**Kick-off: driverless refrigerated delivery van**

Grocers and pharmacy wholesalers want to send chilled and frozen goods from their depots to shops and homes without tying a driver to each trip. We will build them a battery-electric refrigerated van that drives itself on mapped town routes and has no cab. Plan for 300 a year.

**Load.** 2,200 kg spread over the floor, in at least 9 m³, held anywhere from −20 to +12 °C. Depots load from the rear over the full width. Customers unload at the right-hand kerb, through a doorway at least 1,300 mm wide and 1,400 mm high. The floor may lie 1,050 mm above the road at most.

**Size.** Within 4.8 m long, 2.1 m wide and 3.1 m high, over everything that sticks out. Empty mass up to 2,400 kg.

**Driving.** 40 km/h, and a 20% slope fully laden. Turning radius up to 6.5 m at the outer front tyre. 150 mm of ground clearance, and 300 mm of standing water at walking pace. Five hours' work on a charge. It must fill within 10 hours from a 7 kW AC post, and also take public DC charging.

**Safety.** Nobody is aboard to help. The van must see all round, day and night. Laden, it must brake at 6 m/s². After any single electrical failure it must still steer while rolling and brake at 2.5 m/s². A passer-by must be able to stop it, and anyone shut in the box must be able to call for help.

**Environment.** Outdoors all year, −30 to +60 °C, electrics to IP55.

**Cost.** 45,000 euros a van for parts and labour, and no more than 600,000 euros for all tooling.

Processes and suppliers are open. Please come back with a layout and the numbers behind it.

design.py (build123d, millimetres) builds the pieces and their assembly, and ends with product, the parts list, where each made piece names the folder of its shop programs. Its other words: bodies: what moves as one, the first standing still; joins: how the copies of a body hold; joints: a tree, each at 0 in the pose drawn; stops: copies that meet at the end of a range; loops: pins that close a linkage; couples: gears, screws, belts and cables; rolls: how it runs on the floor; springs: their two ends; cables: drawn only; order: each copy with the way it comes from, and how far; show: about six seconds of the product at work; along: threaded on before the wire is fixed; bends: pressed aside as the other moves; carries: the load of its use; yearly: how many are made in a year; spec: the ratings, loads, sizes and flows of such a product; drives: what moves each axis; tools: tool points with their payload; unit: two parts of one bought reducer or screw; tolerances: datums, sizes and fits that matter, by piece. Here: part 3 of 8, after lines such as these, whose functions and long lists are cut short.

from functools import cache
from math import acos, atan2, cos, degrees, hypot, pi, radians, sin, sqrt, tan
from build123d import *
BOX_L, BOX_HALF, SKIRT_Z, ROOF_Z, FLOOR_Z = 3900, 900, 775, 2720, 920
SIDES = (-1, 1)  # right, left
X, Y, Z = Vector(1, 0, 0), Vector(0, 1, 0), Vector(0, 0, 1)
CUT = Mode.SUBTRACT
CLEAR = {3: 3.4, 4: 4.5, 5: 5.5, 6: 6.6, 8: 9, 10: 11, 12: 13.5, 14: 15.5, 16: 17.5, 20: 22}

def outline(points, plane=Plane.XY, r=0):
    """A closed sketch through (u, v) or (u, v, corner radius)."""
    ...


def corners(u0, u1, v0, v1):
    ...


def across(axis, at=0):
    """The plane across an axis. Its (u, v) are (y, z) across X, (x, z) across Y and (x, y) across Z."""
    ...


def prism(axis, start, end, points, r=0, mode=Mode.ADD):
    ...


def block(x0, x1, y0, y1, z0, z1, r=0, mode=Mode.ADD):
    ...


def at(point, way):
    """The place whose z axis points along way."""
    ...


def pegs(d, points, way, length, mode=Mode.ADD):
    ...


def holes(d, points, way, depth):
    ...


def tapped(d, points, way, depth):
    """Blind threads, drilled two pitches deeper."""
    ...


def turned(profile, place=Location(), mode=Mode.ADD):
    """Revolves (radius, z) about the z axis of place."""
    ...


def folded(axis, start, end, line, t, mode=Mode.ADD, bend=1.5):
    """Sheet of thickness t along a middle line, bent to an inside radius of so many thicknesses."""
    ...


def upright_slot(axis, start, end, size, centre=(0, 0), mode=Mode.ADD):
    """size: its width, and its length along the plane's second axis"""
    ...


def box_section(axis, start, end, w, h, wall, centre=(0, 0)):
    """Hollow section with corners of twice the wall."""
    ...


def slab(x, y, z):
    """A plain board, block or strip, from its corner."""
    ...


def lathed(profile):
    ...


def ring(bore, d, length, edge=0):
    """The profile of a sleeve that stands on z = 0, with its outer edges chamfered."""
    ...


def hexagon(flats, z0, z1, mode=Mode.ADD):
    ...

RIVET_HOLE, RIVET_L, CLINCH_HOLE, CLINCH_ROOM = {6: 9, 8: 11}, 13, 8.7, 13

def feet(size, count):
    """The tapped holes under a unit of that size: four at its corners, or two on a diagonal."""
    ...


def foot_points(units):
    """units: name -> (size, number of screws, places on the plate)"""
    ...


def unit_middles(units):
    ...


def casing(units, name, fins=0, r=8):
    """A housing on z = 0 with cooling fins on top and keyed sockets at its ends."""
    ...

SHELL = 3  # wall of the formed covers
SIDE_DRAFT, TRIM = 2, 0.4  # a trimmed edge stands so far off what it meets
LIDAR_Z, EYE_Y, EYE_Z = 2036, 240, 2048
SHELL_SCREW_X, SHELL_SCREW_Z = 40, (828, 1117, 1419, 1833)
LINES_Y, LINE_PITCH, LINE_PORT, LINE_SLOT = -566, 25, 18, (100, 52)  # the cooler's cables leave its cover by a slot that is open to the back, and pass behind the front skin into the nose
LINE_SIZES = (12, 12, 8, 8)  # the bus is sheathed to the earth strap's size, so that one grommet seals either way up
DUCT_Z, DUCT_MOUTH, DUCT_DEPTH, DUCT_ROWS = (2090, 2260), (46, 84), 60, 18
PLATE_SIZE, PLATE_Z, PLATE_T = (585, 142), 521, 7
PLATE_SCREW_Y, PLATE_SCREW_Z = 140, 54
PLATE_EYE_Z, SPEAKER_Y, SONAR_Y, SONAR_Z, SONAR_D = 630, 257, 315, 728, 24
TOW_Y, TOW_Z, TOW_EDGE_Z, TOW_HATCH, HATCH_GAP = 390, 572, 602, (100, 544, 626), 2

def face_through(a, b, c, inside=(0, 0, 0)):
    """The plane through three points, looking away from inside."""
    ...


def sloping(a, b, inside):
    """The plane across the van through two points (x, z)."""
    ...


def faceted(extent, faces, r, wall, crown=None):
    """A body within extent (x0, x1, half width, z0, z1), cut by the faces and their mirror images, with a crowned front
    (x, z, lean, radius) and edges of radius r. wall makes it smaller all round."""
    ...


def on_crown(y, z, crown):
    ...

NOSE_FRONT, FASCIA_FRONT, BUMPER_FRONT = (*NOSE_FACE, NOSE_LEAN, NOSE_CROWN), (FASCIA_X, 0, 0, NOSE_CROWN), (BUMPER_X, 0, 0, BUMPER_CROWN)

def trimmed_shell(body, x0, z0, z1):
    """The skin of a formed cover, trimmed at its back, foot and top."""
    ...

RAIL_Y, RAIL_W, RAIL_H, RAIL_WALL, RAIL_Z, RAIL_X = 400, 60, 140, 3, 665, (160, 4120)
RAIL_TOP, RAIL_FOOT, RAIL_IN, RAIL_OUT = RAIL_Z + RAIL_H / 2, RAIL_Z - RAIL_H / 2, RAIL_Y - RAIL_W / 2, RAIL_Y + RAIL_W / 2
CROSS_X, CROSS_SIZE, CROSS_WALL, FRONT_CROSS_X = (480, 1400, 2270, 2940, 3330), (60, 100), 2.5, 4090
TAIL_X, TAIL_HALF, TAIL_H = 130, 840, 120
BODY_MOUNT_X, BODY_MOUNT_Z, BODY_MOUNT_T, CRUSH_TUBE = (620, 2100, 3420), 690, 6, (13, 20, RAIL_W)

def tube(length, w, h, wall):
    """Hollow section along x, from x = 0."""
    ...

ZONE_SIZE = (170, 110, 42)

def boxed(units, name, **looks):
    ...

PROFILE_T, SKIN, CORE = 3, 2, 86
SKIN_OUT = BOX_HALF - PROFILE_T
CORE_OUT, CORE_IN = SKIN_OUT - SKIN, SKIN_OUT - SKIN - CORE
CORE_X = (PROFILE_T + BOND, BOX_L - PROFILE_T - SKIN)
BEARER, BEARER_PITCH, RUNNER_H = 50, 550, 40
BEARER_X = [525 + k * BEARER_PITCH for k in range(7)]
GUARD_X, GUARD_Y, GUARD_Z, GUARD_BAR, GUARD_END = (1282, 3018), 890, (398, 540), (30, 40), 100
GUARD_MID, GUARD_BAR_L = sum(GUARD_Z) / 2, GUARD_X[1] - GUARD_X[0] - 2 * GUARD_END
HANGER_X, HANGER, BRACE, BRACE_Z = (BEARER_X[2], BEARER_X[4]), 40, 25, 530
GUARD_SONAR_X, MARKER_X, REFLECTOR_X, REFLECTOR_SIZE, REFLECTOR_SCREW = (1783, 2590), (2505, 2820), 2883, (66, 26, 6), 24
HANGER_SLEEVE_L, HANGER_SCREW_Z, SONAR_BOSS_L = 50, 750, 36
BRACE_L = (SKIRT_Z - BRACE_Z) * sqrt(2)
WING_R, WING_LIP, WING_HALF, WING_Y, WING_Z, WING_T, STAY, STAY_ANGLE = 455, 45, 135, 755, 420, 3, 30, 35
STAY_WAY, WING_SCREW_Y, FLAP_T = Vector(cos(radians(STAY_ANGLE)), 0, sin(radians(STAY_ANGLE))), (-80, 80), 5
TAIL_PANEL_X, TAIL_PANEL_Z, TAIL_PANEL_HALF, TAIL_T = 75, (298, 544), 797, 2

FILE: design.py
TAIL_UNITS = {"Tail lamp": ((280, 100, 40), 2, [Pos(side * 590, 50) for side in SIDES]), "Lidar": ((150, 110, 116), 2, [Pos(0, 40)]), "Rear radar": ((90, 70, 26), 2, [Pos(0, -65)])}
TAIL_SONARS, TAIL_EYE = [(side * 770, -76, 0) for side in SIDES], (170, 60, 0)
TAIL_INSIDE = Pos(0, 0, -TAIL_T) * Rot(180, 0, 0)
TAIL_ZONE = {"Zone controller": (ZONE_SIZE, 2, [Pos(310, 0)])}
CORNER_EYE, CORNER_EYE_SIZE = (85, 706), (170, 78, 30)
CORNER_EYE_SCREWS = [(CORNER_EYE[0] - 62, CORNER_EYE[1] + way * 18) for way in SIDES]


def make_runner():
    return tube(CORE_X[1] - CORE_X[0], RAIL_W, RUNNER_H, 2)


def make_bearer():
    return tube(2 * CORE_OUT, BEARER, BEARER, 2)


def make_body_mount():
    with BuildPart() as part:
        block(-45, 45, -30, 76, 0, BODY_MOUNT_T, 10)
        holes(CLEAR[12], [(0, 0, 0)], Z, BODY_MOUNT_T)
    return part.part


def make_guard_bar():
    return tube(GUARD_BAR_L, *GUARD_BAR, 1.5)


def make_guard_end():
    return tube(GUARD_Z[1] - GUARD_Z[0], GUARD_END, GUARD_BAR[0], 2)


GUARD_GAP = GUARD_Z[1] - GUARD_Z[0] - 2 * GUARD_BAR[1]


def make_guard_web():
    with BuildPart() as part:
        block(GUARD_X[0] + GUARD_END, GUARD_X[1] - GUARD_END, -GUARD_GAP / 2, GUARD_GAP / 2, -1, 1)
        holes(14, [(x, 0, -1) for x in GUARD_SONAR_X + MARKER_X], Z, 2)
        holes(CLINCH_HOLE, [(REFLECTOR_X + way * REFLECTOR_SCREW, 0, -1) for way in SIDES], Z, 2)
    return part.part


def make_sonar_plate():
    with BuildPart() as part:
        block(-50, 50, -GUARD_GAP / 2, GUARD_GAP / 2, -3, 0)
        holes(SONAR_D, [(0, 0, 0)], -Z, 3)
    return part.part


def make_guard_hanger():
    with BuildPart() as part:
        box_section(X, 0, SKIRT_Z - GUARD_Z[0], HANGER, HANGER, 2)
        holes(RIVET_HOLE[6], [(HANGER_SCREW_Z - GUARD_Z[0], 0, HANGER / 2)], -Z, 2)
    return part.part


def make_hanger_sleeve():
    """Doubles the hanger's wall where it bends most; the origin is the foot of its screw."""
    with BuildPart() as part:
        box_section(X, -HANGER_SLEEVE_L / 2, HANGER_SLEEVE_L / 2, HANGER + 4, HANGER + 4, 2, (0, -HANGER / 2 - 2))
        holes(CLEAR[6], [(0, 0, 0)], -Z, 2)
    return part.part


def make_side_reflector():
    x, y, z = REFLECTOR_SIZE
    with BuildPart() as part:
        block(-x / 2, x / 2, -y / 2, y / 2, 0, z, 5)
        holes(CLEAR[6], [(way * REFLECTOR_SCREW, 0, 0) for way in SIDES], Z, z)
    return part.part


def make_corner_reflector():
    with BuildPart() as part:
        block(-24, 24, -14, 14, 0, 18, 5)
        fillet(part.edges().group_by(Axis.Z)[-1], 3)
    return part.part


SONAR_BOSS = [(21, 0), (24, 0), (24, 1.5), (17, SONAR_BOSS_L), (SONAR_D / 2, SONAR_BOSS_L), (SONAR_D / 2, SONAR_BOSS_L - SHELL), (14.6, SONAR_BOSS_L - SHELL)]


def make_sonar_boss():
    return lathed(SONAR_BOSS)


def make_guard_brace():
    with BuildPart() as part:
        box_section(X, -BRACE, BRACE_L + BRACE, BRACE, BRACE, 2)
        prism(Z, -BRACE, BRACE, [(-BRACE, -BRACE), (BRACE_L + BRACE, -BRACE), (BRACE_L - BRACE, BRACE), (BRACE, BRACE)], mode=Mode.INTERSECT)
    return part.part


def make_side_marker():
    with BuildPart() as part:
        block(-26, 26, -15, 15, 0, 16, 5)
        fillet(part.edges().group_by(Axis.Z)[-1], 3)
    return part.part


def make_sonar():
    """A snap-in ultrasonic sensor for a wall of 3"""
    r = SONAR_D / 2
    return lathed([(0, -19), (r - 1.5, -19), (r + 0.4, -4), (r + 0.4, -3.1), (r - 0.15, -3.1), (r - 0.15, 0.05), (16, 0.05), (15, 2), (9, 2), (9, 1.4), (0, 1.4)])


def wing_section(points, mode=Mode.ADD):
    """Turns half a section (radius, y) and its mirror image about the wheel's axis."""
    turned(points + [(r, -y, *rest) for r, y, *rest in points[::-1]], Rot(-90, 0, 0) * Rot(0, 0, 180), mode)


WING_OUTSIDE = [(WING_R - WING_LIP, WING_HALF), (WING_R, WING_HALF - 3, 9)]
WING_INSIDE = [(WING_R - WING_LIP - 15, WING_HALF - WING_T + 1), (WING_R - WING_T, WING_HALF - WING_T - 2.8, 9 - WING_T)]
WING_TOP = SKIRT_Z - 3 - WING_Z
WING_ENDS = [(0, -30), (500, -19), (500, WING_TOP - 8), (0, WING_TOP + 3)]


def mudguard_moulding():
    with BuildPart() as part:
        wing_section(WING_OUTSIDE)
        wing_section(WING_INSIDE, CUT)
        prism(Y, -200, 200, WING_ENDS, mode=Mode.INTERSECT)
    return part.part


def make_mudguard():
    with BuildPart() as part:
        add(mudguard_moulding())
        for way in (X, STAY_WAY):
            holes(CLEAR[6], [way * (WING_R - 6) + Y * y for y in WING_SCREW_Y], way, 10)
    return part.part


def make_mudguard_stay():
    with BuildPart() as part:
        box_section(X, 0, WING_Y + 110 - RAIL_OUT, STAY, STAY, 2)
        holes(RIVET_HOLE[6], [(WING_Y + y - RAIL_OUT, 0, STAY / 2) for y in WING_SCREW_Y], -Z, 2)
    return part.part


def make_mud_flap():
    with BuildPart() as part:
        hem = [(-130 + 13 * k, -212 + 13 * (k % 2)) for k in range(21)]
        prism(X, 0, FLAP_T, [*hem, (130, 18), (-130, 18)])
        holes(CLEAR[6], [(0, y, 0) for y in WING_SCREW_Y], X, FLAP_T)
    return part.part


def make_flap_strip():
    with BuildPart() as part:
        prism(X, 0, 6, corners(-120, 120, -14, 14), 5)
        holes(6, [(0, y, 0) for y in WING_SCREW_Y], X, 6)
    return part.part


def make_tail_panel():
    half = (TAIL_PANEL_Z[1] - TAIL_PANEL_Z[0]) / 2 - TAIL_T / 2
    with BuildPart() as part:
        folded(X, -TAIL_PANEL_HALF, TAIL_PANEL_HALF, [(-half, -50), (-half, -TAIL_T / 2), (half, -TAIL_T / 2), (half, -50)], TAIL_T)
        holes(CLEAR[6], foot_points(TAIL_UNITS), -Z, TAIL_T)
        holes(SONAR_D, TAIL_SONARS, -Z, TAIL_T)
        holes(CAMERA_D + 0.2, [TAIL_EYE], -Z, TAIL_T)
        holes(16, unit_middles(TAIL_UNITS), -Z, TAIL_T)
        holes(CLEAR[6], [(TAIL_INSIDE * Pos(p)).position for p in foot_points(TAIL_ZONE)], Z, TAIL_T)
    return part.part


def make_tail_cheek():
    """Hangs the tail panel from the tail beam; perforated beside the lamp."""
    (z0, z1), x, top, face = TAIL_PANEL_Z, TAIL_PANEL_X, RAIL_TOP - TAIL_H, TAIL_X + RAIL_W / 2
    with BuildPart() as part:
        prism(Y, 0, 3, [(x, z0), (x + 150, z0), (x + 150, top + 30), (face, top + 100), (face, top), (x + 30, top), (x + 30, top - 14), (x + 112, top - 14), (x + 112, z1), (x, z1)])
        with Locations((x + 76, 0, z0 + 136)), Locations(Rot(90, 0, 0)), GridLocations(20, 20, 4, 7):
            Box(12, 12, 8, mode=CUT)
    return part.part


def make_tail_hanger():
    return tube(RAIL_TOP - TAIL_H - TAIL_PANEL_Z[1], HANGER, HANGER, 2)


def make_corner_plate():
    with BuildPart() as part:
        prism(Y, 0, 4, [(-8, 664), (96, 664), (96, RAIL_TOP - TAIL_H - 4), (180, RAIL_TOP - TAIL_H - 4), (180, 748), (-8, 748)], 6)
        holes(CLEAR[6], [(x, 0, z) for x, z in CORNER_EYE_SCREWS], Y, 4)
        holes(14, [(60, 0, CORNER_EYE[1])], Y, 4)
    return part.part


def make_corner_camera():
    x, y, z = CORNER_EYE_SIZE
    with BuildPart() as part:
        block(-x / 2, x / 2, -y / 2, y / 2, 0, z, 8)
        turned([(0, z), (28, z), (26, z + 14, 10), (0, z + 20)], Pos(10, 0, 0))
        pegs(10, [(a * (x / 2 - 12), b * (y / 2 - 12), z) for a in SIDES for b in SIDES], Z, 2.5)  # the screws of its lid
        holes(6, [(u - CORNER_EYE[0], v - CORNER_EYE[1], 0) for u, v in CORNER_EYE_SCREWS], Z, 14)
    return part.part


def make_tail_lamp():
    return boxed(TAIL_UNITS, "Tail lamp", r=12)


def make_lidar():
    """Screwed on by its back; the window bulges toward +z."""
    (x, y, z), count, _ = TAIL_UNITS["Lidar"]
    with BuildPart() as part:
        block(-x / 2, x / 2, -y / 2, y / 2, 0, z - 20, 6)
        prism(Y, 8 - y / 2, y / 2 - 8, [(8 - x / 2, z - 20), (x / 2 - 8, z - 20), (x / 2 - 30, z, 50), (30 - x / 2, z, 50)])
        holes(6, feet((x, y), count), Z, 14)
    return part.part


def make_rear_radar():
    return boxed(TAIL_UNITS, "Rear radar")


CAMERA_D, CAMERA_L = 22, 26


def make_camera():
    """A barrel whose oval face, with lens and lamp one over the other, bears on z = 0"""
    with BuildPart() as part:
        turned([(0, -CAMERA_L), (CAMERA_D / 2 - 1, -CAMERA_L), (CAMERA_D / 2 - 0.05, 1 - CAMERA_L), (CAMERA_D / 2 - 0.05, 0), (0, 0)])
        upright_slot(Z, 0, 2, (25, 36))
        for y, r in ((-6, 9), (10, 5.5)):
            turned([(0, 2), (r, 2), (0.65 * r, 4), (0, 5)], Pos(0, y, 0))
    return part.part


# ---------------------------------------------------------------- insulated box
FLOOR_FOOT, UNDER_SKIN, DECK_PLY, TREAD_T = SKIRT_Z + BEARER, 1.5, 9, 1.5
JOIST_Z = (FLOOR_FOOT + UNDER_SKIN, FLOOR_Z - TREAD_T - DECK_PLY)
JOIST_W, SILL_W, POST_W = 35, 90, 60
FLOOR_EDGE = CORE + SKIN  # the tread plate ends at the linings; the walls stand on plastic, which carries no cold out
ROOF_CORE_Z = ROOF_Z - PROFILE_T - SKIN - CORE
WALL_TOP = ROOF_CORE_Z - SKIN
WALL_H, CORE_L, JOIST_H = WALL_TOP - FLOOR_Z, CORE_X[1] - CORE_X[0], JOIST_Z[1] - JOIST_Z[0]
SKIN_X, SKIN_Z = (8, BOX_L - PROFILE_T - SKIN), (SKIRT_Z + 2, ROOF_Z - PROFILE_T - SKIN)
SIDE_DOOR_X, SIDE_OPENING, REAR_OPENING = 3000, (1486, 1595), (2 * (CORE_IN - SKIN), 1610)
DOOR_X = (SIDE_DOOR_X - SIDE_OPENING[0] / 2, SIDE_DOOR_X + SIDE_OPENING[0] / 2)
DOOR_TOP, REAR_DOOR_TOP = FLOOR_Z + SIDE_OPENING[1], FLOOR_Z + REAR_OPENING[1]
FRONT_IN = CORE_X[1] - CORE
TOP_RAIL, SKIRT_H, CORNER_LEGS, JAMB_W, FRAME_TOP = 60, 75, (70, 50), 65, 2600
POST_H = ROOF_Z - TOP_RAIL - SKIRT_Z
BEAM_H, BEAM_Z = 80, (2375, WALL_TOP - 80)
EVAPORATOR_BOLTS, GUSSET_BOLTS = ([(side * y, z) for z in (2436, 2590) for side in SIDES] for y in (330, 596))  # the first four carry the evaporator too
COOLER_BOLTS, COOLER_WASHER = EVAPORATOR_BOLTS + GUSSET_BOLTS, (10.5, 40, 2)
COOLER_PORTS, PORT_D = [(y, 2436) for y in range(-270, -89, 45)], 20  # suction, hot gas, liquid, the coil's cable, fan
SIGNAL_PORTS, SIGNAL_WAYS, DRAIN_PORT, DRAIN_PORT_D = [(side * CORE_IN / 2, 2100) for side in SIDES], (-5, 5), (-470, 2100), 24
DOME_AT, DOME_PORT = (3742, 705), 14
FAIRING_AT, FAIRING_SIZE = (3762, 0), (140, 960, 72)
HOLDBACK_Z, HOLDBACK_SIZE, HOLDBACK_T, HOLDBACK_H, HOLDBACK_SCREW = 1292, (186, 104), 8, 23, 28


def make_floor_skin():
    return slab(CORE_L, 2 * CORE_OUT, UNDER_SKIN)


def make_floor_joist():
    return slab(JOIST_W, 2 * CORE_OUT, JOIST_H)

def keeper_timber(size, origin, screws, way):
    """A timber at that place, recessed for the nuts of a door's keepers"""
    with BuildPart() as part:
        add(slab(*size))
        spots = [screw.position - Vector(origin) for screw in screws]
        holes(CLINCH_ROOM, [p - way * p.dot(way) for p in spots if 0 < p.Z < size[2]], way, 6)
    return part.part


def make_floor_sill():
    return keeper_timber((SILL_W, 2 * CORE_OUT, JOIST_H), (CORE_X[0], -CORE_OUT, JOIST_Z[0]), KEEPER_BOLTS[8:], X)


def make_floor_core():
    return slab(BEARER_PITCH - JOIST_W, 2 * CORE_OUT, JOIST_H)


def make_rear_floor_core():
    return slab(BEARER_X[0] - JOIST_W / 2 - CORE_X[0] - SILL_W, 2 * CORE_OUT, JOIST_H)


def make_floor_deck():
    return slab(CORE_L, 2 * CORE_OUT, DECK_PLY)


def make_tread_plate():
    return slab(CORE_L - 2 * FLOOR_EDGE, 2 * (CORE_OUT - FLOOR_EDGE), TREAD_T)


def make_side_floor_edge():
    return slab(CORE_L, FLOOR_EDGE, TREAD_T)


def make_end_floor_edge():
    return slab(FLOOR_EDGE, 2 * (CORE_OUT - FLOOR_EDGE), TREAD_T)


def make_wall_post():
    return slab(POST_W, CORE, WALL_H)


def make_left_wall_core():
    return slab(CORE_L - POST_W, CORE, WALL_H / 2)


def make_right_wall_core():
    return slab(DOOR_X[0] - SKIN - CORE_X[0] - 2 * POST_W, CORE, WALL_H / 2)


def make_corner_core():
    return slab(CORE_X[1] - DOOR_X[1] - SKIN - POST_W, CORE, WALL_H)


def make_side_lintel():
    return keeper_timber((SIDE_OPENING[0] + 2 * SKIN, CORE, WALL_TOP - DOOR_TOP - SKIN), (DOOR_X[0] - SKIN, -CORE_OUT, DOOR_TOP + SKIN), KEEPER_BOLTS[:8], Y)


def make_rear_lintel():
    return keeper_timber((CORE, 2 * CORE_IN, WALL_TOP - REAR_DOOR_TOP - SKIN), (CORE_X[0], -CORE_IN, REAR_DOOR_TOP + SKIN), KEEPER_BOLTS[8:], X)


def make_side_reveal():
    """Reveals, soffits and facing line the timber round the doors."""
    return slab(SKIN, CORE, SIDE_OPENING[1])


def make_side_soffit():
    return slab(SIDE_OPENING[0] + 2 * SKIN, CORE, SKIN)


def make_rear_soffit():
    return slab(CORE + SKIN, REAR_OPENING[0], SKIN)


def make_lintel_facing():
    return slab(SKIN, REAR_OPENING[0], WALL_TOP - REAR_DOOR_TOP - SKIN)


def make_front_wall_core():
    with BuildPart() as part:
        block(0, CORE, 0, CORE_IN, 0, BEAM_Z[0] - FLOOR_Z)
        holes(PORT_D, [(0, CORE_IN / 2, SIGNAL_PORTS[0][1] - FLOOR_Z)], X, CORE)
    return part.part


DUCT = ((DUCT_MOUTH[0], DUCT_Z[1] - DUCT_Z[0] + DUCT_MOUTH[1]), (LINES_Y + CORE_IN, sum(DUCT_Z) / 2 - FLOOR_Z))  # size and middle, in the right core


def make_right_front_core():
    with BuildPart() as part:
        add(make_front_wall_core())
        upright_slot(X, CORE - DUCT_DEPTH, CORE, *DUCT, CUT)
        holes(DRAIN_PORT_D, [(0, DRAIN_PORT[0] + CORE_IN, DRAIN_PORT[1] - FLOOR_Z)], X, CORE)
    return part.part


def make_duct_grommet():
    """Slit to each hole, so that the cables go in with their plugs on; the holes are moulded 1 smaller, and drawn stretched. The collar behind the skin is left off"""
    w, h = DUCT_MOUTH
    with BuildPart() as part:
        upright_slot(X, 0, 6, (w + 10, h + 10))
        fillet(part.edges().group_by(Axis.X)[-1], 4)
        upright_slot(X, -SKIN, 0, DUCT_MOUTH)
        for d, way, row in zip(LINE_SIZES, SIDES * 2, (1, 1, -1, -1)):
            holes(d, [(-SKIN, way * LINE_PITCH / 2, row * DUCT_ROWS)], X, SKIN + 6)
    return part.part


def make_port_seal():
    """Through the front wall, for two cables; slit to each hole"""
    with BuildPart() as part:
        turned([(0, -CORE - 2 * SKIN), (PORT_D / 2, -CORE - 2 * SKIN), (PORT_D / 2, 0), (13, 0), (12, 2), (0, 2)])
        holes(4.2, [(x, 0, 2) for x in SIGNAL_WAYS], -Z, CORE + 2 * SKIN + 2)
    return part.part


def make_front_wall_strip():
    return slab(CORE, 2 * CORE_IN, BEAM_Z[1] - BEAM_Z[0] - BEAM_H)


def front_wall_layer(t, half, z0, z1):
    with BuildPart() as part:
        block(0, t, -half, half, z0, z1)
        for d, points in ((CLEAR[10], COOLER_BOLTS), (PORT_D, COOLER_PORTS + SIGNAL_PORTS), (DRAIN_PORT_D, [DRAIN_PORT])):
            if within := [(0, y, z) for y, z in points if z0 < z < z1]:
                holes(d, within, X, t)
    return part.part


def make_lower_cooler_beam():
    return front_wall_layer(CORE, CORE_IN, BEAM_Z[0], BEAM_Z[0] + BEAM_H)


def make_upper_cooler_beam():
    return front_wall_layer(CORE, CORE_IN, BEAM_Z[1], WALL_TOP)


def make_front_skin():
    with BuildPart() as part:
        add(front_wall_layer(SKIN, SKIN_OUT, *SKIN_Z))
        for z in DUCT_Z:
            upright_slot(X, 0, SKIN, DUCT_MOUTH, (LINES_Y, z), CUT)
    return part.part


def make_front_lining():
    return front_wall_layer(SKIN, CORE_IN - SKIN, FLOOR_Z, WALL_TOP)


def make_left_skin():
    with BuildPart() as part:
        prism(Y, 0, SKIN, corners(*SKIN_X, *SKIN_Z))
    return part.part


def make_right_skin():
    with BuildPart() as part:
        add(make_left_skin())
        prism(Y, 0, SKIN, corners(*DOOR_X, FLOOR_Z, DOOR_TOP), mode=CUT)
        holes(CLINCH_ROOM, [(screw.position.X, 0, screw.position.Z) for screw in KEEPER_BOLTS[:8]], Y, SKIN)
    return part.part


def make_left_lining():
    with BuildPart() as part:
        prism(Y, 0, SKIN, corners(CORE_X[0], FRONT_IN, FLOOR_Z, WALL_TOP))
        prism(Y, 0, SKIN, corners(0, CORE_X[0] + CORE, REAR_DOOR_TOP + SKIN, WALL_TOP), mode=CUT)
    return part.part


def make_right_lining():
    with BuildPart() as part:
        add(make_left_lining())
        prism(Y, 0, SKIN, corners(*DOOR_X, FLOOR_Z, DOOR_TOP), mode=CUT)
    return part.part


def roof_layer(x0, x1, y0, y1, t):
    with BuildPart() as part:
        block(x0, x1, y0, y1, 0, t)
        holes(DOME_PORT, [(DOME_AT[0], side * DOME_AT[1], 0) for side in SIDES if y0 < side * DOME_AT[1]], Z, t)
    return part.part


def make_ceiling():
    return roof_layer(*CORE_X, -CORE_OUT, CORE_OUT, SKIN)


def make_roof_core():
    return roof_layer(*CORE_X, 0, CORE_OUT, CORE)


def make_roof_skin():
    return roof_layer(PROFILE_T, BOX_L - PROFILE_T, -SKIN_OUT, SKIN_OUT, SKIN)


def angle(length, w, h, mitre=False):
    """Extruded angle along x with its corner on the axis"""
    t = PROFILE_T
    with BuildPart() as part:
        prism(X, 0, length, [(0, 0), (w, 0), (w, t), (t, t), (t, h), (0, h)])
        if mitre:
            prism(Z, 0, h, [(0, 0), (length, 0), (length - w, w), (w, w)], mode=Mode.INTERSECT)
    return part.part


def make_side_top_rail():
    return angle(BOX_L, TOP_RAIL, TOP_RAIL, True)


def make_end_top_rail():
    return angle(2 * BOX_HALF, TOP_RAIL, TOP_RAIL, True)


def make_front_corner():
    return angle(POST_H, *CORNER_LEGS)


def make_side_skirt():
    return slab(BOX_L - 2 * CORNER_LEGS[0], PROFILE_T, SKIRT_H)


def make_corner_cap():
    return angle(136, 80, 74)


def make_rear_visor():
    return angle(2 * BOX_HALF, 42, 24)


DRIP_X, DRIP_Z = (2180, 3808), 2644


def make_drip_rail():
    return angle(DRIP_X[1] - DRIP_X[0], 20, 30)


def make_rear_corner():
    middle = PROFILE_T / 2
    with BuildPart() as part:
        folded(Z, -POST_H / 2, POST_H / 2, [(CORNER_LEGS[0], -middle), (middle, -middle), (middle, REAR_OPENING[0] / 2 - BOX_HALF)], PROFILE_T, bend=1)
    return part.part


def holdback_plate(shift):
    x, y = HOLDBACK_SIZE
    with BuildPart() as part:
        block(shift - x / 2, shift + x / 2, -y / 2, y / 2, 0, HOLDBACK_T, 4)
        holes(6, [(0, way * HOLDBACK_SCREW, 0) for way in SIDES], Z, HOLDBACK_T)
    return part.part


def make_rear_holdback_plate():
    return holdback_plate(0)


def make_side_holdback_plate():
    return holdback_plate(64)


def make_holdback():
    """A case with a rubber stud, which the opened leaf's socket grips."""
    screws = [(0, way * HOLDBACK_SCREW, 0) for way in SIDES]
    with BuildPart() as part:
        block(-24, 24, -38, 38, 0, HOLDBACK_H, 6)
        turned([(0, HOLDBACK_H), (STUD_D / 2, HOLDBACK_H), (STUD_D / 2, STUD_H, 4), (0, STUD_H)])
        holes(CLEAR[6], screws, Z, 5)
        holes(13, [(x, y, 5) for x, y, _ in screws], Z, HOLDBACK_H)
    return part.part


def make_antenna():
    return lathed([(0, 0), (92, 0), (92, 22), (112, 30, 5), (108, 58, 12), (50, 74), (44, 88, 6), (0, 91)])


@cache
def fairing_body(wall):
    x, y, z = FAIRING_SIZE
    faces = [sloping((way * x / 2, 0), (way * (x / 2 - 16), z), (0, 0)) for way in SIDES] + [sloping((0, z), (50, z), (0, 0)), face_through((0, y / 2, 0), (50, y / 2, 0), (0, y / 2 - 70, z))]
    return faceted((-x, x, y, -30, 2 * z), faces, 14, wall)


def make_roof_fairing():
    with BuildPart() as part:
        trimmed_shell(fairing_body, -200, 0.1, 100)
    return part.part


# ---------------------------------------------------------------- doors; on a leaf, x runs from the door's middle to the hinge and z points outward
SIDE_DOOR = {"half": SIDE_OPENING[0] / 2, "high": SIDE_OPENING[1] / 2, "pin": 783, "rod": 164, "lever": -450, "turn": 172}  # then the lever meets the other leaf's rod
REAR_DOOR = {"half": REAR_OPENING[0] / 2, "high": REAR_OPENING[1] / 2, "pin": 922, "rod": 250, "lever": -560, "turn": 181}  # then it lies on the gasket
SIDE_MIDDLE, REAR_MIDDLE = Vector(SIDE_DOOR_X, -BOX_HALF, FLOOR_Z + SIDE_DOOR["high"]), Vector(0, 0, FLOOR_Z + REAR_DOOR["high"])
LEAVES = [Plane(middle, x_dir=u, z_dir=out).location for middle, u, out in ((SIDE_MIDDLE, X, -Y), (SIDE_MIDDLE, -X, -Y), (REAR_MIDDLE, -Y, -X), (REAR_MIDDLE, Y, -X))]
LEAF_DOORS, LEAF_UP = (SIDE_DOOR, SIDE_DOOR, REAR_DOOR, REAR_DOOR), (1, -1, 1, -1)  # every second leaf is the first one upside down
LEAF_GAP, LEAF_DEPTH, LEAF_DRAFT, LINER_T, BACKING_T, GASKET_T = 12, 90, 4, 2, 8, 5
GASKET_SQUEEZE, MEETING_SQUEEZE = 3, 1.5  # on the frame, and of each gasket where two leaves meet
INNER_SEAL_Z, INNER_SEAL_T, INNER_SQUEEZE, INNER_LAP = -56, 6, 2.5, (3, 0.5)  # each inner lip reaches so far past the middle, and lies so hard on the other
HINGE_V, PIN_W, KNUCKLE_HALF, STRAP_L, FOOT_T = 584, 38, 38, 153, 6
STRAP_SCREWS = [(-28, -29), (-28, 29), (-135, 0)]  # from the strap's crank
ROD_W, ROD_D, GUIDE_V, GUIDE_L, GUIDE_SCREW, CAM_V, CAM_H = 29, 22, 731, 54, 28, 848, 20
ROD_HALF, KEEPER_SCREWS = GUIDE_V + GUIDE_L / 2 + 0.5, (-50, 28)
LEVER_L, LEVER_T, CATCH_U, CATCH_PIVOT, CATCH_SCREWS = 335, 10, 152, 52, (-46, 27)  # from the rod; 250 N on the lever's end give 120 MPa
CATCH_W, LEVER_SCREW_U, PADLOCK_EYE, PADLOCK_V, CATCH_POST = ROD_W + LEVER_T / 2 + 1, 46, 10, -24, (-39, -31)
TAB_U, TAB_V, SOCKET_SCREWS, SOCKET_H, STUD_D, STUD_H = 68, 722, (36, -76), 32, 14, 48
SIDE_DOOR["socket"], REAR_DOOR["socket"] = (70, HOLDBACK_Z - SIDE_MIDDLE.Z), (164, HOLDBACK_Z - REAR_MIDDLE.Z)


def crank_u(door):
    return door["half"] - 60


def leaf_screws(door, up=1, socket=False):
    """(size, x, y) of the screws in a leaf: hinges, guides, catch, tab and the holdback's socket."""
    hinges = [(8, crank_u(door) + u, way * HINGE_V + v) for way in SIDES for u, v in STRAP_SCREWS]
    guides = [(6, door["rod"] + way * GUIDE_SCREW, v) for v in (-GUIDE_V, 0, GUIDE_V) for way in SIDES]
    rest = [(6, door["rod"] + CATCH_U, door["lever"] + v) for v in CATCH_SCREWS] + [(6, TAB_U, TAB_V)] * (door is SIDE_DOOR)
    rest += [(6, door["socket"][0], door["socket"][1] + v) for v in SOCKET_SCREWS if socket]
    return hinges + guides + [(d, u, up * v) for d, u, v in rest]


def leaf_outline(door, less=0):
    return corners(LEAF_GAP / 2 + less, door["half"] - LEAF_GAP - less, LEAF_GAP - door["high"] + less, door["high"] - LEAF_GAP - less)


def leaf_skin(door, up=1, socket=False):
    with BuildPart() as part:
        prism(Z, -SKIN, 0, leaf_outline(door), 14)
        for size in (6, 8):
            holes(CLEAR[size], [(u, v, 0) for d, u, v in leaf_screws(door, up, socket) if d == size], -Z, SKIN)
    return part.part


def leaf_tub(door, wall, past=0):
    """The leaf's body behind its skin, smaller by wall; past lengthens it at the open side."""
    with BuildPart() as part:
        less = wall - past * tan(radians(LEAF_DRAFT))
        extrude(outline(leaf_outline(door, less), across(Z, past - SKIN), 14 - less), -(LEAF_DEPTH - SKIN - wall + past), taper=LEAF_DRAFT)
        fillet(part.edges().group_by(Axis.Z)[0], 7 - wall)
    return part.part


def leaf_liner(door):
    with BuildPart() as part:
        add(leaf_tub(door, 0))
        add(leaf_tub(door, LINER_T), mode=CUT)
        split(bisect_by=across(Z, -SKIN - TRIM), keep=Keep.BOTTOM)
    return part.part


def backing_outline(door):
    """A stile under the lock rod, with arms to the hinges and pads for the catch, the tab and the socket"""
    end, top, pad, inner, outer = crank_u(door) - 10, GUIDE_V + 24, door["socket"][0] - 22, door["rod"] - 42, door["rod"] + 42
    catch_u, catch_v = door["rod"] + CATCH_U + 20, -door["lever"] - 50
    tab = [(inner, TAB_V - 20), (pad, TAB_V - 20), (pad, top)] if door is SIDE_DOOR else [(inner, top)]
    strap, waist = crank_u(door) - STRAP_L, 20  # between the pads, stile and arms are narrower by so much on each side
    edge = max(HINGE_V + 45 - waist, 14 - door["lever"] - min(CATCH_SCREWS))
    half = [(inner, 40), (inner + waist, 60), (inner + waist, 372), (pad, 372), (pad, 526), (inner, 526), *tab, (outer, top), (outer, edge), (strap, edge), (strap + 40, HINGE_V + 45),
            (end, HINGE_V + 45), (end, HINGE_V - 45), (strap + 40, HINGE_V - 45), (strap, HINGE_V - 45 + waist), (catch_u, HINGE_V - 45 + waist), (catch_u, catch_v), (outer - waist, catch_v), (outer - waist, 60), (outer, 40)]
    return half + [(u, -v) for u, v in half[::-1]]


def leaf_backing(door):
    with BuildPart() as part:
        prism(Z, -BACKING_T / 2, BACKING_T / 2, backing_outline(door), 8)
        for size in (6, 8):
            holes(size, [(u, v, BACKING_T / 2) for d, u, v in leaf_screws(door, socket=True) if d == size], -Z, BACKING_T)
    return part.part


def leaf_core(door):
    with BuildPart() as part:
        add(leaf_tub(door, LINER_T))
        prism(Z, -SKIN - BACKING_T, 0, backing_outline(door), 8, CUT)
    return part.part


def leaf_gasket(door):
    """A lip frame with a skirt round the leaf's edge; its hollow lips are drawn solid, as far into the frame and the other leaf's as they are squeezed"""
    half, high = door["half"], door["high"]
    with BuildPart() as part:
        block(-MEETING_SQUEEZE, half + 7, -high - 25, high + 25, -GASKET_SQUEEZE, GASKET_T)
        prism(Z, -14, 0, leaf_outline(door, -3), 17)
        prism(Z, -14, 0, leaf_outline(door), 14, CUT)
        block(38, half - 58, 33 - high, high - 33, 0, GASKET_T, mode=CUT)
    return part.part


def inner_seal(door):
    """A soft lip round the liner, which wipes reveal, soffit and floor, and follows a leaf that the cold bows; it is drawn straight"""
    half, high = door["half"] + INNER_SQUEEZE, door["high"] + INNER_SQUEEZE
    with BuildPart() as part:
        block(-INNER_LAP[0], half, -high, high, INNER_SEAL_Z, INNER_SEAL_Z + INNER_SEAL_T)
        add(leaf_tub(door, 0), mode=CUT)
    return part.part


def make_side_inner_seal():
    return inner_seal(SIDE_DOOR)


def make_rear_inner_seal():
    return inner_seal(REAR_DOOR)


def make_front_leaf_skin():
    return leaf_skin(SIDE_DOOR)


def make_back_leaf_skin():
    return leaf_skin(SIDE_DOOR, -1, True)


def make_rear_leaf_skin():
    return leaf_skin(REAR_DOOR, socket=True)


def make_side_leaf_liner():
    return leaf_liner(SIDE_DOOR)


def make_rear_leaf_liner():
    return leaf_liner(REAR_DOOR)


def make_side_leaf_backing():
    return leaf_backing(SIDE_DOOR)


def make_rear_leaf_backing():
    return leaf_backing(REAR_DOOR)


def make_side_leaf_core():
    return leaf_core(SIDE_DOOR)


def make_rear_leaf_core():
    return leaf_core(REAR_DOOR)


def make_side_gasket():
    return leaf_gasket(SIDE_DOOR)


def make_rear_gasket():
    return leaf_gasket(REAR_DOOR)


def frame_strip(door, v0, v1):
    """Head or sill of a door frame, with the holes for two keepers' nuts"""
    with BuildPart() as part:
        block(-door["half"], door["half"], v0, v1, -PROFILE_T, 0)
        holes(CLINCH_HOLE, [(way * (door["rod"] + u), CAM_V if v0 > 0 else -CAM_V, 0) for way in SIDES for u in KEEPER_SCREWS], -Z, PROFILE_T)
    return part.part


def make_side_head():
    return frame_strip(SIDE_DOOR, SIDE_DOOR["high"], FRAME_TOP - SIDE_MIDDLE.Z)


def make_side_sill():
    return frame_strip(SIDE_DOOR, SKIRT_Z + SKIRT_H - SIDE_MIDDLE.Z, -SIDE_DOOR["high"])


def make_rear_head():
    return frame_strip(REAR_DOOR, REAR_DOOR["high"], ROOF_Z - TOP_RAIL - REAR_MIDDLE.Z)


def make_rear_sill():
    return frame_strip(REAR_DOOR, SKIRT_Z - REAR_MIDDLE.Z, -REAR_DOOR["high"])


def make_side_jamb():
    return slab(JAMB_W, PROFILE_T, FRAME_TOP - SKIRT_Z - SKIRT_H)


@cache
def strap_casting(reach):
    """The origin is the pin; reach: from there to the crank."""
    tip, foot = -reach - STRAP_L, -PIN_W
    side = [(tip, foot), (-reach, foot), (-reach, foot + 6.5), (-24, foot + 6.5, 6), (6, -12), (0, 0), (-28, foot + 15, 10), (-reach - 10, foot + 15, 4), (-reach - 16, foot + FOOT_T, 2), (tip, foot + FOOT_T)]
    ribs = ((tip + 32, 10, 3, 11), (-reach - 16, 17, 5.8, 21), (-28, 18, 14, 27), (-9, 18, 25, 35))  # place, half width, foot, crest
    half = [(tip, 22, 14), (-reach - 70, 40, 200), (-reach - 8, 44, 12), (-reach + 6, KNUCKLE_HALF), (20, KNUCKLE_HALF)]
    with BuildPart() as part:
        prism(Y, -50, 50, side)
        prism(Z, -50, 20, half + [(u, -v, *rest) for u, v, *rest in half[::-1]], mode=Mode.INTERSECT)
        pegs(28, [(0, -KNUCKLE_HALF, 0)], Y, 2 * KNUCKLE_HALF)
        sections = [outline([(-w, foot + low), (w, foot + low), (w - 5, foot + high, 3), (5 - w, foot + high, 3)], across(X, u)) for u, w, low, high in ribs]
        loft(sections, ruled=True)
    return part.part


def strap_reach(door):
    return door["pin"] - crank_u(door)


def hinge_strap(door):
    with BuildPart() as part:
        add(strap_casting(strap_reach(door)))
        holes(14, [(0, -KNUCKLE_HALF, 0)], Y, 2 * KNUCKLE_HALF)
        holes(CLEAR[8], [(u - strap_reach(door), v, -PIN_W) for u, v in STRAP_SCREWS], Z, FOOT_T)
    return part.part


def make_side_strap():
    return hinge_strap(SIDE_DOOR)


def make_rear_strap():
    return hinge_strap(REAR_DOOR)


EAR_IN, EAR_T, REAR_EAR_T, PIN_HOLE = KNUCKLE_HALF + 0.4, 3, 8, 10.3


def make_side_hinge_base():
    """Its web lies on the jamb; the origin is the pin."""
    ear, foot = EAR_IN + EAR_T / 2, EAR_T / 2 - PIN_W
    with BuildPart() as part:
        folded(X, -80, 30, [(-ear, 20), (-ear, foot), (ear, foot), (ear, 20)], EAR_T)
        prism(Y, -50, 50, [(-25, -40), (24, -40), (24, -24), (17, -8, 8), (17, 16, 12), (-14, 16, 12), (-25, -18)], mode=Mode.INTERSECT)
        holes(PIN_HOLE, [(0, -50, 0)], Y, 100)
    return part.part


def make_rear_hinge_ear():
    """Welded round the corner post, to both its legs; the origin is the pin. Someone who climbs in by the open leaf gives it 90 MPa."""
    corner, root = BOX_HALF - REAR_DOOR["pin"], -76
    with BuildPart() as part:
        prism(Y, -REAR_EAR_T / 2, REAR_EAR_T / 2, [(root, -PIN_W), (corner, -PIN_W, 2 * PROFILE_T), (corner, -70), (corner + 10, -70, 6), (17, -16, 20), (17, 16, 12), (-14, 16, 12), (root, -22, 6)])
        holes(PIN_HOLE, [(0, -REAR_EAR_T, 0)], Y, 2 * REAR_EAR_T)
    return part.part


def make_lock_rod():
    return lathed(ring(ROD_D - 4, ROD_D, 2 * ROD_HALF))


@cache
def make_lock_cam():
    """Along y from the rod's end; locked, its finger points to -x."""
    top = CAM_V + CAM_H / 2 - ROD_HALF
    with BuildPart() as part:
        turned([(0, -16), (8.6, -16), (8.6, 0), (13, 0), (13, 8), (10, 22), (10, top - CAM_H - 12), (13, top - CAM_H - 4), (13, top), (0, top)], Rot(-90, 0, 0))
        prism(Y, top - CAM_H, top, [(0, -6), (0, 6), (-23, 6, 3), (-23, -6, 3)])
    return part.part


@cache
def keeper_casting():
    """The origin lies on the frame under the rod."""
    lip = ROD_W + 6.1
    with BuildPart() as part:
        prism(Y, -CAM_H / 2, CAM_H / 2, [(-60, 0), (38, 0), (38, 5), (-27, 5, 3), (-27, lip, 1), (-14.5, lip, 1), (-14.5, lip + 8, 3), (-38, lip + 8, 8), (-40, 5, 3), (-60, 5)])
    return part.part


def make_keeper():
    with BuildPart() as part:
        add(keeper_casting())
        holes(CLEAR[6], [(u, 0, 0) for u in KEEPER_SCREWS], Z, 5)
    return part.part


@cache
def guide_casting():
    top = ROD_W + 16
    with BuildPart() as part:
        prism(Y, -GUIDE_L / 2, GUIDE_L / 2, [(-37, 0), (-9, 0), (-9, 12, 4), (9, 12, 4), (9, 0), (37, 0), (37, FOOT_T), (16, FOOT_T, 3), (16, top, 15), (-16, top, 15), (-16, FOOT_T, 3), (-37, FOOT_T)])
        holes(ROD_D + 0.8, [(0, -GUIDE_L / 2, ROD_W)], Y, GUIDE_L)
    return part.part


def make_rod_guide():
    with BuildPart() as part:
        add(guide_casting())
        holes(CLEAR[6], [(way * GUIDE_SCREW, 0, 0) for way in SIDES], Z, FOOT_T)
    return part.part


def make_lock_lever():
    """The origin is the rod's axis."""
    with BuildPart() as part:
        folded(Y, -22, 22, [(ROD_D / 2, 0), (228, 0), (290, 12), (LEVER_L, 12)], LEVER_T)
        prism(Z, -10, 20, [(0, -22), (62, -22), (76, -15), (LEVER_L, -15, 5), (LEVER_L, 15, 5), (76, 15), (62, 22), (0, 22)], mode=Mode.INTERSECT)
        holes(6, [(LEVER_SCREW_U, 0, -LEVER_T / 2)], Z, LEVER_T)
    return part.part


def make_lever_bracket():
    """Welded on the rod, it braces the lever's root."""
    high, low = ROD_D / 2 + 1.5, LEVER_T / 2 + 1.5
    with BuildPart() as part:
        folded(Y, -25, 25, [(-13, high), (12, high), (30, low), (LEVER_SCREW_U + 12, low)], 3)
        holes(CLEAR[6], [(LEVER_SCREW_U, 0, LEVER_T / 2)], Z, 3)
    return part.part


@cache
def catch_casting():
    """The origin lies on the leaf behind the lever."""
    with BuildPart() as part:
        block(-21, 21, -62, 73, 0, FOOT_T, 20)
        block(-7, 7, -12, 12, FOOT_T, ROD_W - LEVER_T / 2 - 0.1, 4)
        (foot, head), under = CATCH_POST, CATCH_W - FOOT_T
        prism(X, -12, 12, [(foot, FOOT_T), (head, FOOT_T), (head, under, 2), (-16, under), (-16, CATCH_W), (foot, CATCH_W, 3)])  # the padlock's ear
        pegs(20, [(0, CATCH_PIVOT, FOOT_T)], Z, CATCH_W - FOOT_T)
    return part.part


def make_catch_base():
    with BuildPart() as part:
        add(catch_casting())
        holes(CLEAR[6], [(0, v, 0) for v in CATCH_SCREWS], Z, FOOT_T)
        holes(PADLOCK_EYE, [(0, PADLOCK_V, CATCH_W)], -Z, FOOT_T + 1)
        tapped(8, [(0, CATCH_PIVOT, CATCH_W)], -Z, 16.2)
    return part.part


def make_catch_finger():
    """Hangs over the lever by its own weight; a padlock or a seal goes through its eye and the base's."""
    eye = PADLOCK_V - CATCH_PIVOT
    with BuildPart() as part:
        prism(Z, 0, 4, [(-13, 16, 12), (13, 16, 12), (18, eye - 11, 16), (-18, eye - 11, 16)])
        holes(PIN_HOLE, [(0, 0, 0)], Z, 4)
        holes(PADLOCK_EYE, [(0, eye, 0)], Z, 4)
    return part.part


def make_catch_screw():
    """ISO 7379 shoulder screw, its shoulder on z = 0"""
    with BuildPart() as part:
        turned([(0, -13), (4, -13), (4, 0), (5, 0), (5, 4.4), (8, 4.4), (8, 9), (0, 9)])
        hexagon(5, 5, 9, CUT)
    return part.part


def make_door_tab():
    """Reaches over the frame's head; the origin is its screw."""
    with BuildPart() as part:
        folded(X, -18, 18, [(-16, 1.5), (26, 1.5), (42, GASKET_T + 2.5), (150, GASKET_T + 2.5)], 3)
        block(-18, 18, -16, 150, -1, 20, 8, Mode.INTERSECT)
        holes(CLEAR[6], [(0, 0, 0)], Z, 3)
    return part.part


def make_holdback_socket():
    """The spring jaws in its mouth aren't drawn"""
    with BuildPart() as part:
        block(-28, 28, -30, 46, 0, FOOT_T, 5)
        block(-12, 12, -90, -22, 0, FOOT_T, 6)
        block(-24, 24, -26, 26, FOOT_T, SOCKET_H, 8)
        holes(STUD_D + 4, [(0, 0, FOOT_T)], Z, SOCKET_H)
        holes(CLEAR[6], [(0, v, 0) for v in SOCKET_SCREWS], Z, FOOT_T)
    return part.part


# ---------------------------------------------------------------- sensors and lamps
NOSE = Pos(BOX_L, 0, 0)
UPRIGHT, UPRIGHT_WALL, UPRIGHT_X, UPRIGHT_TOP = 40, 2, BOX_L + 40, 1940
PANEL, PANEL_T, PANEL_SIZE = Plane((UPRIGHT_X + UPRIGHT / 2 + 3, 0, 1380), x_dir=Y, z_dir=X).location, 3, (830, 820)
PANEL_UNITS = {"Computer": ((300, 220, 75), 4, [Pos(side * 200, 220) * Rot(0, 0, 90) for side in SIDES]), "Telematics box": ((160, 110, 40), 2, [Pos(0, 220) * Rot(0, 0, 90)]),
               "Navigation unit": ((120, 100, 40), 2, [Pos(-130, -130) * Rot(0, 0, 90)]), "Fuse box": ((180, 120, 60), 2, [Pos(side * 270, -130) * Rot(0, 0, 90) for side in (1, -1)]),
               "Zone controller": (ZONE_SIZE, 2, [Pos(-20, -340)])}
PANEL_BAR_V = 10
PANEL_BOLTS = [*((side * RAIL_Y, v, 0) for side in SIDES for v in (-370, 0, 370)), *((side * 130, PANEL_BAR_V, 0) for side in SIDES)]  # it comes off to the front, with all its units
BOARD_AT, BOARD_SIZE, BOARD_T, BOARD_LIFT = (60, -130), (120, 90), 1.6, 9
BOARD_HOLES = [(a * (BOARD_SIZE[0] / 2 - 6), b * (BOARD_SIZE[1] / 2 - 6), 0) for a in SIDES for b in SIDES]
BOARD_TERMINALS = {"supply": (34, -1), "stop": (0, -1), "outputs": (-32, -1), "bus": (0, 1)}  # where each lies, and at which edge
BOARD_BOX, BOARD_BOX_WALL, BOARD_GASKET_T, BOARD_SQUEEZE = (140, 160, 44), 4, 2, 0.4
BOARD_WIRE_Z, GLAND_WAYS = BOARD_LIFT + BOARD_T + 3, {"supply": (34, -1), "stop": (0, -1), "contactors": (-22, -1), "brakes": (-42, -1), "bus": (0, 1)}
BOARD_GLANDS = {name: at((u, end * BOARD_BOX[1] / 2, BOARD_WIRE_Z), Y * end) for name, (u, end) in GLAND_WAYS.items()}
BOARD_COVER_SCREWS = [(a * 92, b * 55, 0) for a in SIDES for b in SIDES]
TANK_SHELF, TANK_SHELF_T = Pos(UPRIGHT_X + UPRIGHT / 2, 0, 883), 3  # behind the lower shell, above every brake hose
TANK_UNITS = {"Brake reservoir": ((90, 100, 90), 2, [Pos(68, 515)])}
HEADER_SHELF, HEADER_UNITS = Pos(UPRIGHT_X - UPRIGHT / 2, RAIL_Y + UPRIGHT / 2, 1700), {"Coolant tank": ((110, 110, 130), 2, [Pos(60, 100)])}  # the highest point of the coolant's loop
WATER_STUB, COMPUTER_STUB, HEADER_STUB = (18, 24), (125, 45), (28, 25)  # diameter and length; how far along a unit's side each lies, and how high
TIE_Z, TIE_LEG, TIE_T, TIE_SCREW_Z = (1805, 1935), 140, 3, (1825, 1915)
SENSOR_WALL = Plane((BOX_L + 196, 0, LIDAR_Z), x_dir=Y, z_dir=X).location
EYE_SIZE = (104, 68, 120)
SENSOR_UNITS = {"Lidar": (*TAIL_UNITS["Lidar"][:2], [Location()]), "Long-range camera": (EYE_SIZE, 2, [Pos(side * EYE_Y, EYE_Z - LIDAR_Z) for side in SIDES])}
SHELF_PORT_X = 4030
SHELF_Z, SHELF_SCREWS = UPRIGHT_TOP + UPRIGHT, (-280, -90, 90, 280)
RAIL_MID = (SHELL_SCREW_Z[0] + SHELL_SCREW_Z[-1]) / 2
CHEEK_ARCH = [(-154, 771), (-154, 756), (-12, 622), (68, 394), (100, 330), (118, 360), (118, 771)]
CHEEK_SCREW, CHEEK_WASHER, CHEEK_SONAR = (-98, 741), (6.4, 28, 1.5), (46, 632)
BRACKET_Z_TOP, BUMPER_BRACKET_T, RADIATOR_X, RADIATOR_SIZE = 608, 6, FRONT_CROSS_X + 2, (56, 660, 280)  # the radiator hangs under the crossmember, behind the beam
RADIATOR_LUG_X, BUMPER_STAY, BUMPER_BEAM, BEAM_WALL, STRUT_T = 4152, (50, RAIL_W), (40, 60, 1360), 2.5, 4
BUMPER_BEAM_X, BUMPER_BEAM_FOOT = RAIL_X[1] + BUMPER_STAY[0] + BUMPER_BEAM[0] / 2, TOW_Z - BUMPER_BEAM[1] / 2
TOW_HATCH_AT = NOSE * next(Plane(point, x_dir=way).location for point, way in [on_crown(TOW_Y, TOW_EDGE_Z, BUMPER_FRONT)])
TOW_AXIS, TOW_SOCKET_D, TOW_SOCKET_Z, BUNG_D, BUNG_SEAT = TOW_HATCH_AT * at((-SHELL, 0, TOW_Z - TOW_EDGE_Z), X), 36, (-62, -12), 26, 8  # z = 0 is the back of the cover
TOW_SOCKET = [(10, TOW_SOCKET_Z[0]), *((r, z + TOW_SOCKET_Z[0]) for r, z in ring(0, TOW_SOCKET_D, TOW_SOCKET_Z[1] - TOW_SOCKET_Z[0], 1)[1:-1]), (BUNG_D / 2, TOW_SOCKET_Z[1]),
              (BUNG_D / 2, TOW_SOCKET_Z[1] - BUNG_SEAT), (10, TOW_SOCKET_Z[1] - BUNG_SEAT)]
BUMPER_BRACKETS = [Plane(point - way * SHELL, x_dir=way).location for point, way in (on_crown(side * PLATE_SCREW_Y, PLATE_Z, BUMPER_FRONT) for side in SIDES)]
RADIATOR_SCREW_U = RADIATOR_LUG_X - BOX_L - BUMPER_BRACKETS[0].position.X
RADIATOR_SCREWS = [(NOSE * bracket * Pos(RADIATOR_SCREW_U, 0, BRACKET_Z_TOP - PLATE_Z)).position for bracket in BUMPER_BRACKETS]


def make_nose_upright():
    with BuildPart() as part:
        box_section(X, 0, UPRIGHT_TOP - RAIL_TOP, UPRIGHT, UPRIGHT, UPRIGHT_WALL)
        holes(RIVET_HOLE[6], [(PANEL.position.Z + v - RAIL_TOP, 0, -UPRIGHT / 2) for _, v, _ in PANEL_BOLTS[:3]], Z, UPRIGHT_WALL)
        holes(RIVET_HOLE[6], [(z - RAIL_TOP, -UPRIGHT / 2, 0) for z in TIE_SCREW_Z], Y, UPRIGHT)
    return part.part


def make_mast_tie():
    """Bonded to the front wall, it holds an upright's head, so that the sensors move with the box and its bezel; the origin lies on the upright's inner side."""
    half, wall = (TIE_Z[1] - TIE_Z[0]) / 2, BOX_L - PROFILE_T - UPRIGHT_X + TIE_T / 2
    with BuildPart() as part:
        folded(Z, -half, half, [(wall, -TIE_LEG), (wall, -TIE_T / 2), (UPRIGHT / 2 - 4, -TIE_T / 2)], TIE_T)
        holes(7.5, [(0, 0, z - sum(TIE_Z) / 2) for z in TIE_SCREW_Z], -Y, TIE_T)
    return part.part


def make_panel_bar():
    with BuildPart() as part:
        box_section(X, UPRIGHT / 2 - RAIL_Y, RAIL_Y - UPRIGHT / 2, UPRIGHT, UPRIGHT, UPRIGHT_WALL)
        holes(RIVET_HOLE[6], [(u, 0, UPRIGHT / 2) for u, _, _ in PANEL_BOLTS[6:]], -Z, UPRIGHT_WALL)
    return part.part


def make_nose_crossbar():
    with BuildPart() as part:
        box_section(X, -RAIL_Y - UPRIGHT / 2, RAIL_Y + UPRIGHT / 2, UPRIGHT, UPRIGHT, UPRIGHT_WALL)
        holes(RIVET_HOLE[6], [(y, 0, UPRIGHT / 2) for y in SHELF_SCREWS], -Z, UPRIGHT_WALL)
    return part.part

def make_equipment_panel():
    x, y = PANEL_SIZE
    with BuildPart() as part:
        block(-x / 2, x / 2, 20 - y / 2, y / 2 - 20, -PANEL_T, 0, 10)
        folded(X, UPRIGHT / 2 + 2 - RAIL_Y, RAIL_Y - UPRIGHT / 2 - 2, [(-y / 2, -35), (-y / 2, -PANEL_T / 2), (y / 2, -PANEL_T / 2), (y / 2, -35)], PANEL_T)
        holes(CLEAR[6], foot_points(PANEL_UNITS) + PANEL_BOLTS, -Z, PANEL_T)
        holes(4.2, [Vector(BOARD_AT) + p for p in BOARD_HOLES], -Z, PANEL_T)
        holes(CLINCH_HOLE, [Vector(BOARD_AT) + p for p in BOARD_COVER_SCREWS], -Z, PANEL_T)
    return part.part


def computer_stub(side):
    return at((COMPUTER_STUB[0], side * (PANEL_UNITS["Computer"][0][1] / 2 + WATER_STUB[1]), COMPUTER_STUB[1]), Y * side)


def make_computer():
    """On a cold plate; should the pump fail, its fins serve until the van has stopped."""
    with BuildPart() as part:
        casing(PANEL_UNITS, "Computer", fins=14)
        for side in SIDES:
            pegs(WATER_STUB[0], [computer_stub(side).position], -Y * side, WATER_STUB[1])
    return part.part


def make_telematics_box():
    return boxed(PANEL_UNITS, "Telematics box")


def make_navigation_unit():
    return boxed(PANEL_UNITS, "Navigation unit")


def make_fuse_box():
    return boxed(PANEL_UNITS, "Fuse box")


def make_control_board():
    x, y = BOARD_SIZE
    with BuildPart() as part:
        block(-x / 2, x / 2, -y / 2, y / 2, 0, BOARD_T, 3)
        holes(3.2, BOARD_HOLES, Z, BOARD_T)
    return part.part


def make_board_box():
    """Bonded to the panel; gasket and cover shut it."""
    x, y, z = BOARD_BOX
    with BuildPart() as part:
        box_section(Z, 0, z, x, y, BOARD_BOX_WALL)
        for gland in BOARD_GLANDS.values():
            holes(12, [gland.position], -Plane(gland).z_dir, BOARD_BOX_WALL)
    return part.part


def make_board_gasket():
    with BuildPart() as part:
        box_section(Z, 0, BOARD_GASKET_T, *BOARD_BOX[:2], BOARD_BOX_WALL)
    return part.part


def make_board_cover():
    (x, y, z), flange = BOARD_BOX, BOARD_COVER_SCREWS[-1][0] + 12
    half = [(flange, 1), (x / 2 + 5, 1), (x / 2 + 5, z + BOARD_GASKET_T - BOARD_SQUEEZE + 1)]
    with BuildPart() as part:
        folded(Y, -y / 2 - 3, y / 2 + 3, [(-u, v) for u, v in half] + half[::-1], 2)
        holes(CLEAR[6], BOARD_COVER_SCREWS, Z, 2)
    return part.part


def make_tank_shelf():
    t = TANK_SHELF_T
    with BuildPart() as part:
        folded(Y, RAIL_Y - UPRIGHT / 2, 575, [(t / 2, 60), (t / 2, -t / 2), (126, -t / 2)], t)
        holes(CLEAR[6], foot_points(TANK_UNITS), -Z, t)
        holes(40, unit_middles(TANK_UNITS), -Z, t)
    return part.part


def make_header_shelf():
    """Welded to the left upright's outer side"""
    t = TANK_SHELF_T
    with BuildPart() as part:
        folded(X, 0, 120, [(t / 2, -70), (t / 2, -t / 2), (160, -t / 2)], t)
        holes(CLEAR[6], foot_points(HEADER_UNITS), -Z, t)
        holes(40, unit_middles(HEADER_UNITS), -Z, t)
    return part.part


def tank(units, name):
    """With its filler cap; the hoses leave through its floor."""
    casing(units, name, r=14)
    turned(ring(0, 50, 16, 2), Pos(0, 0, units[name][0][2]))


def make_brake_reservoir():
    with BuildPart() as part:
        tank(TANK_UNITS, "Brake reservoir")
    return part.part


HEADER_INLET = at((HEADER_STUB[0], -HEADER_UNITS["Coolant tank"][0][1] / 2 - WATER_STUB[1], HEADER_STUB[1]), -Y)
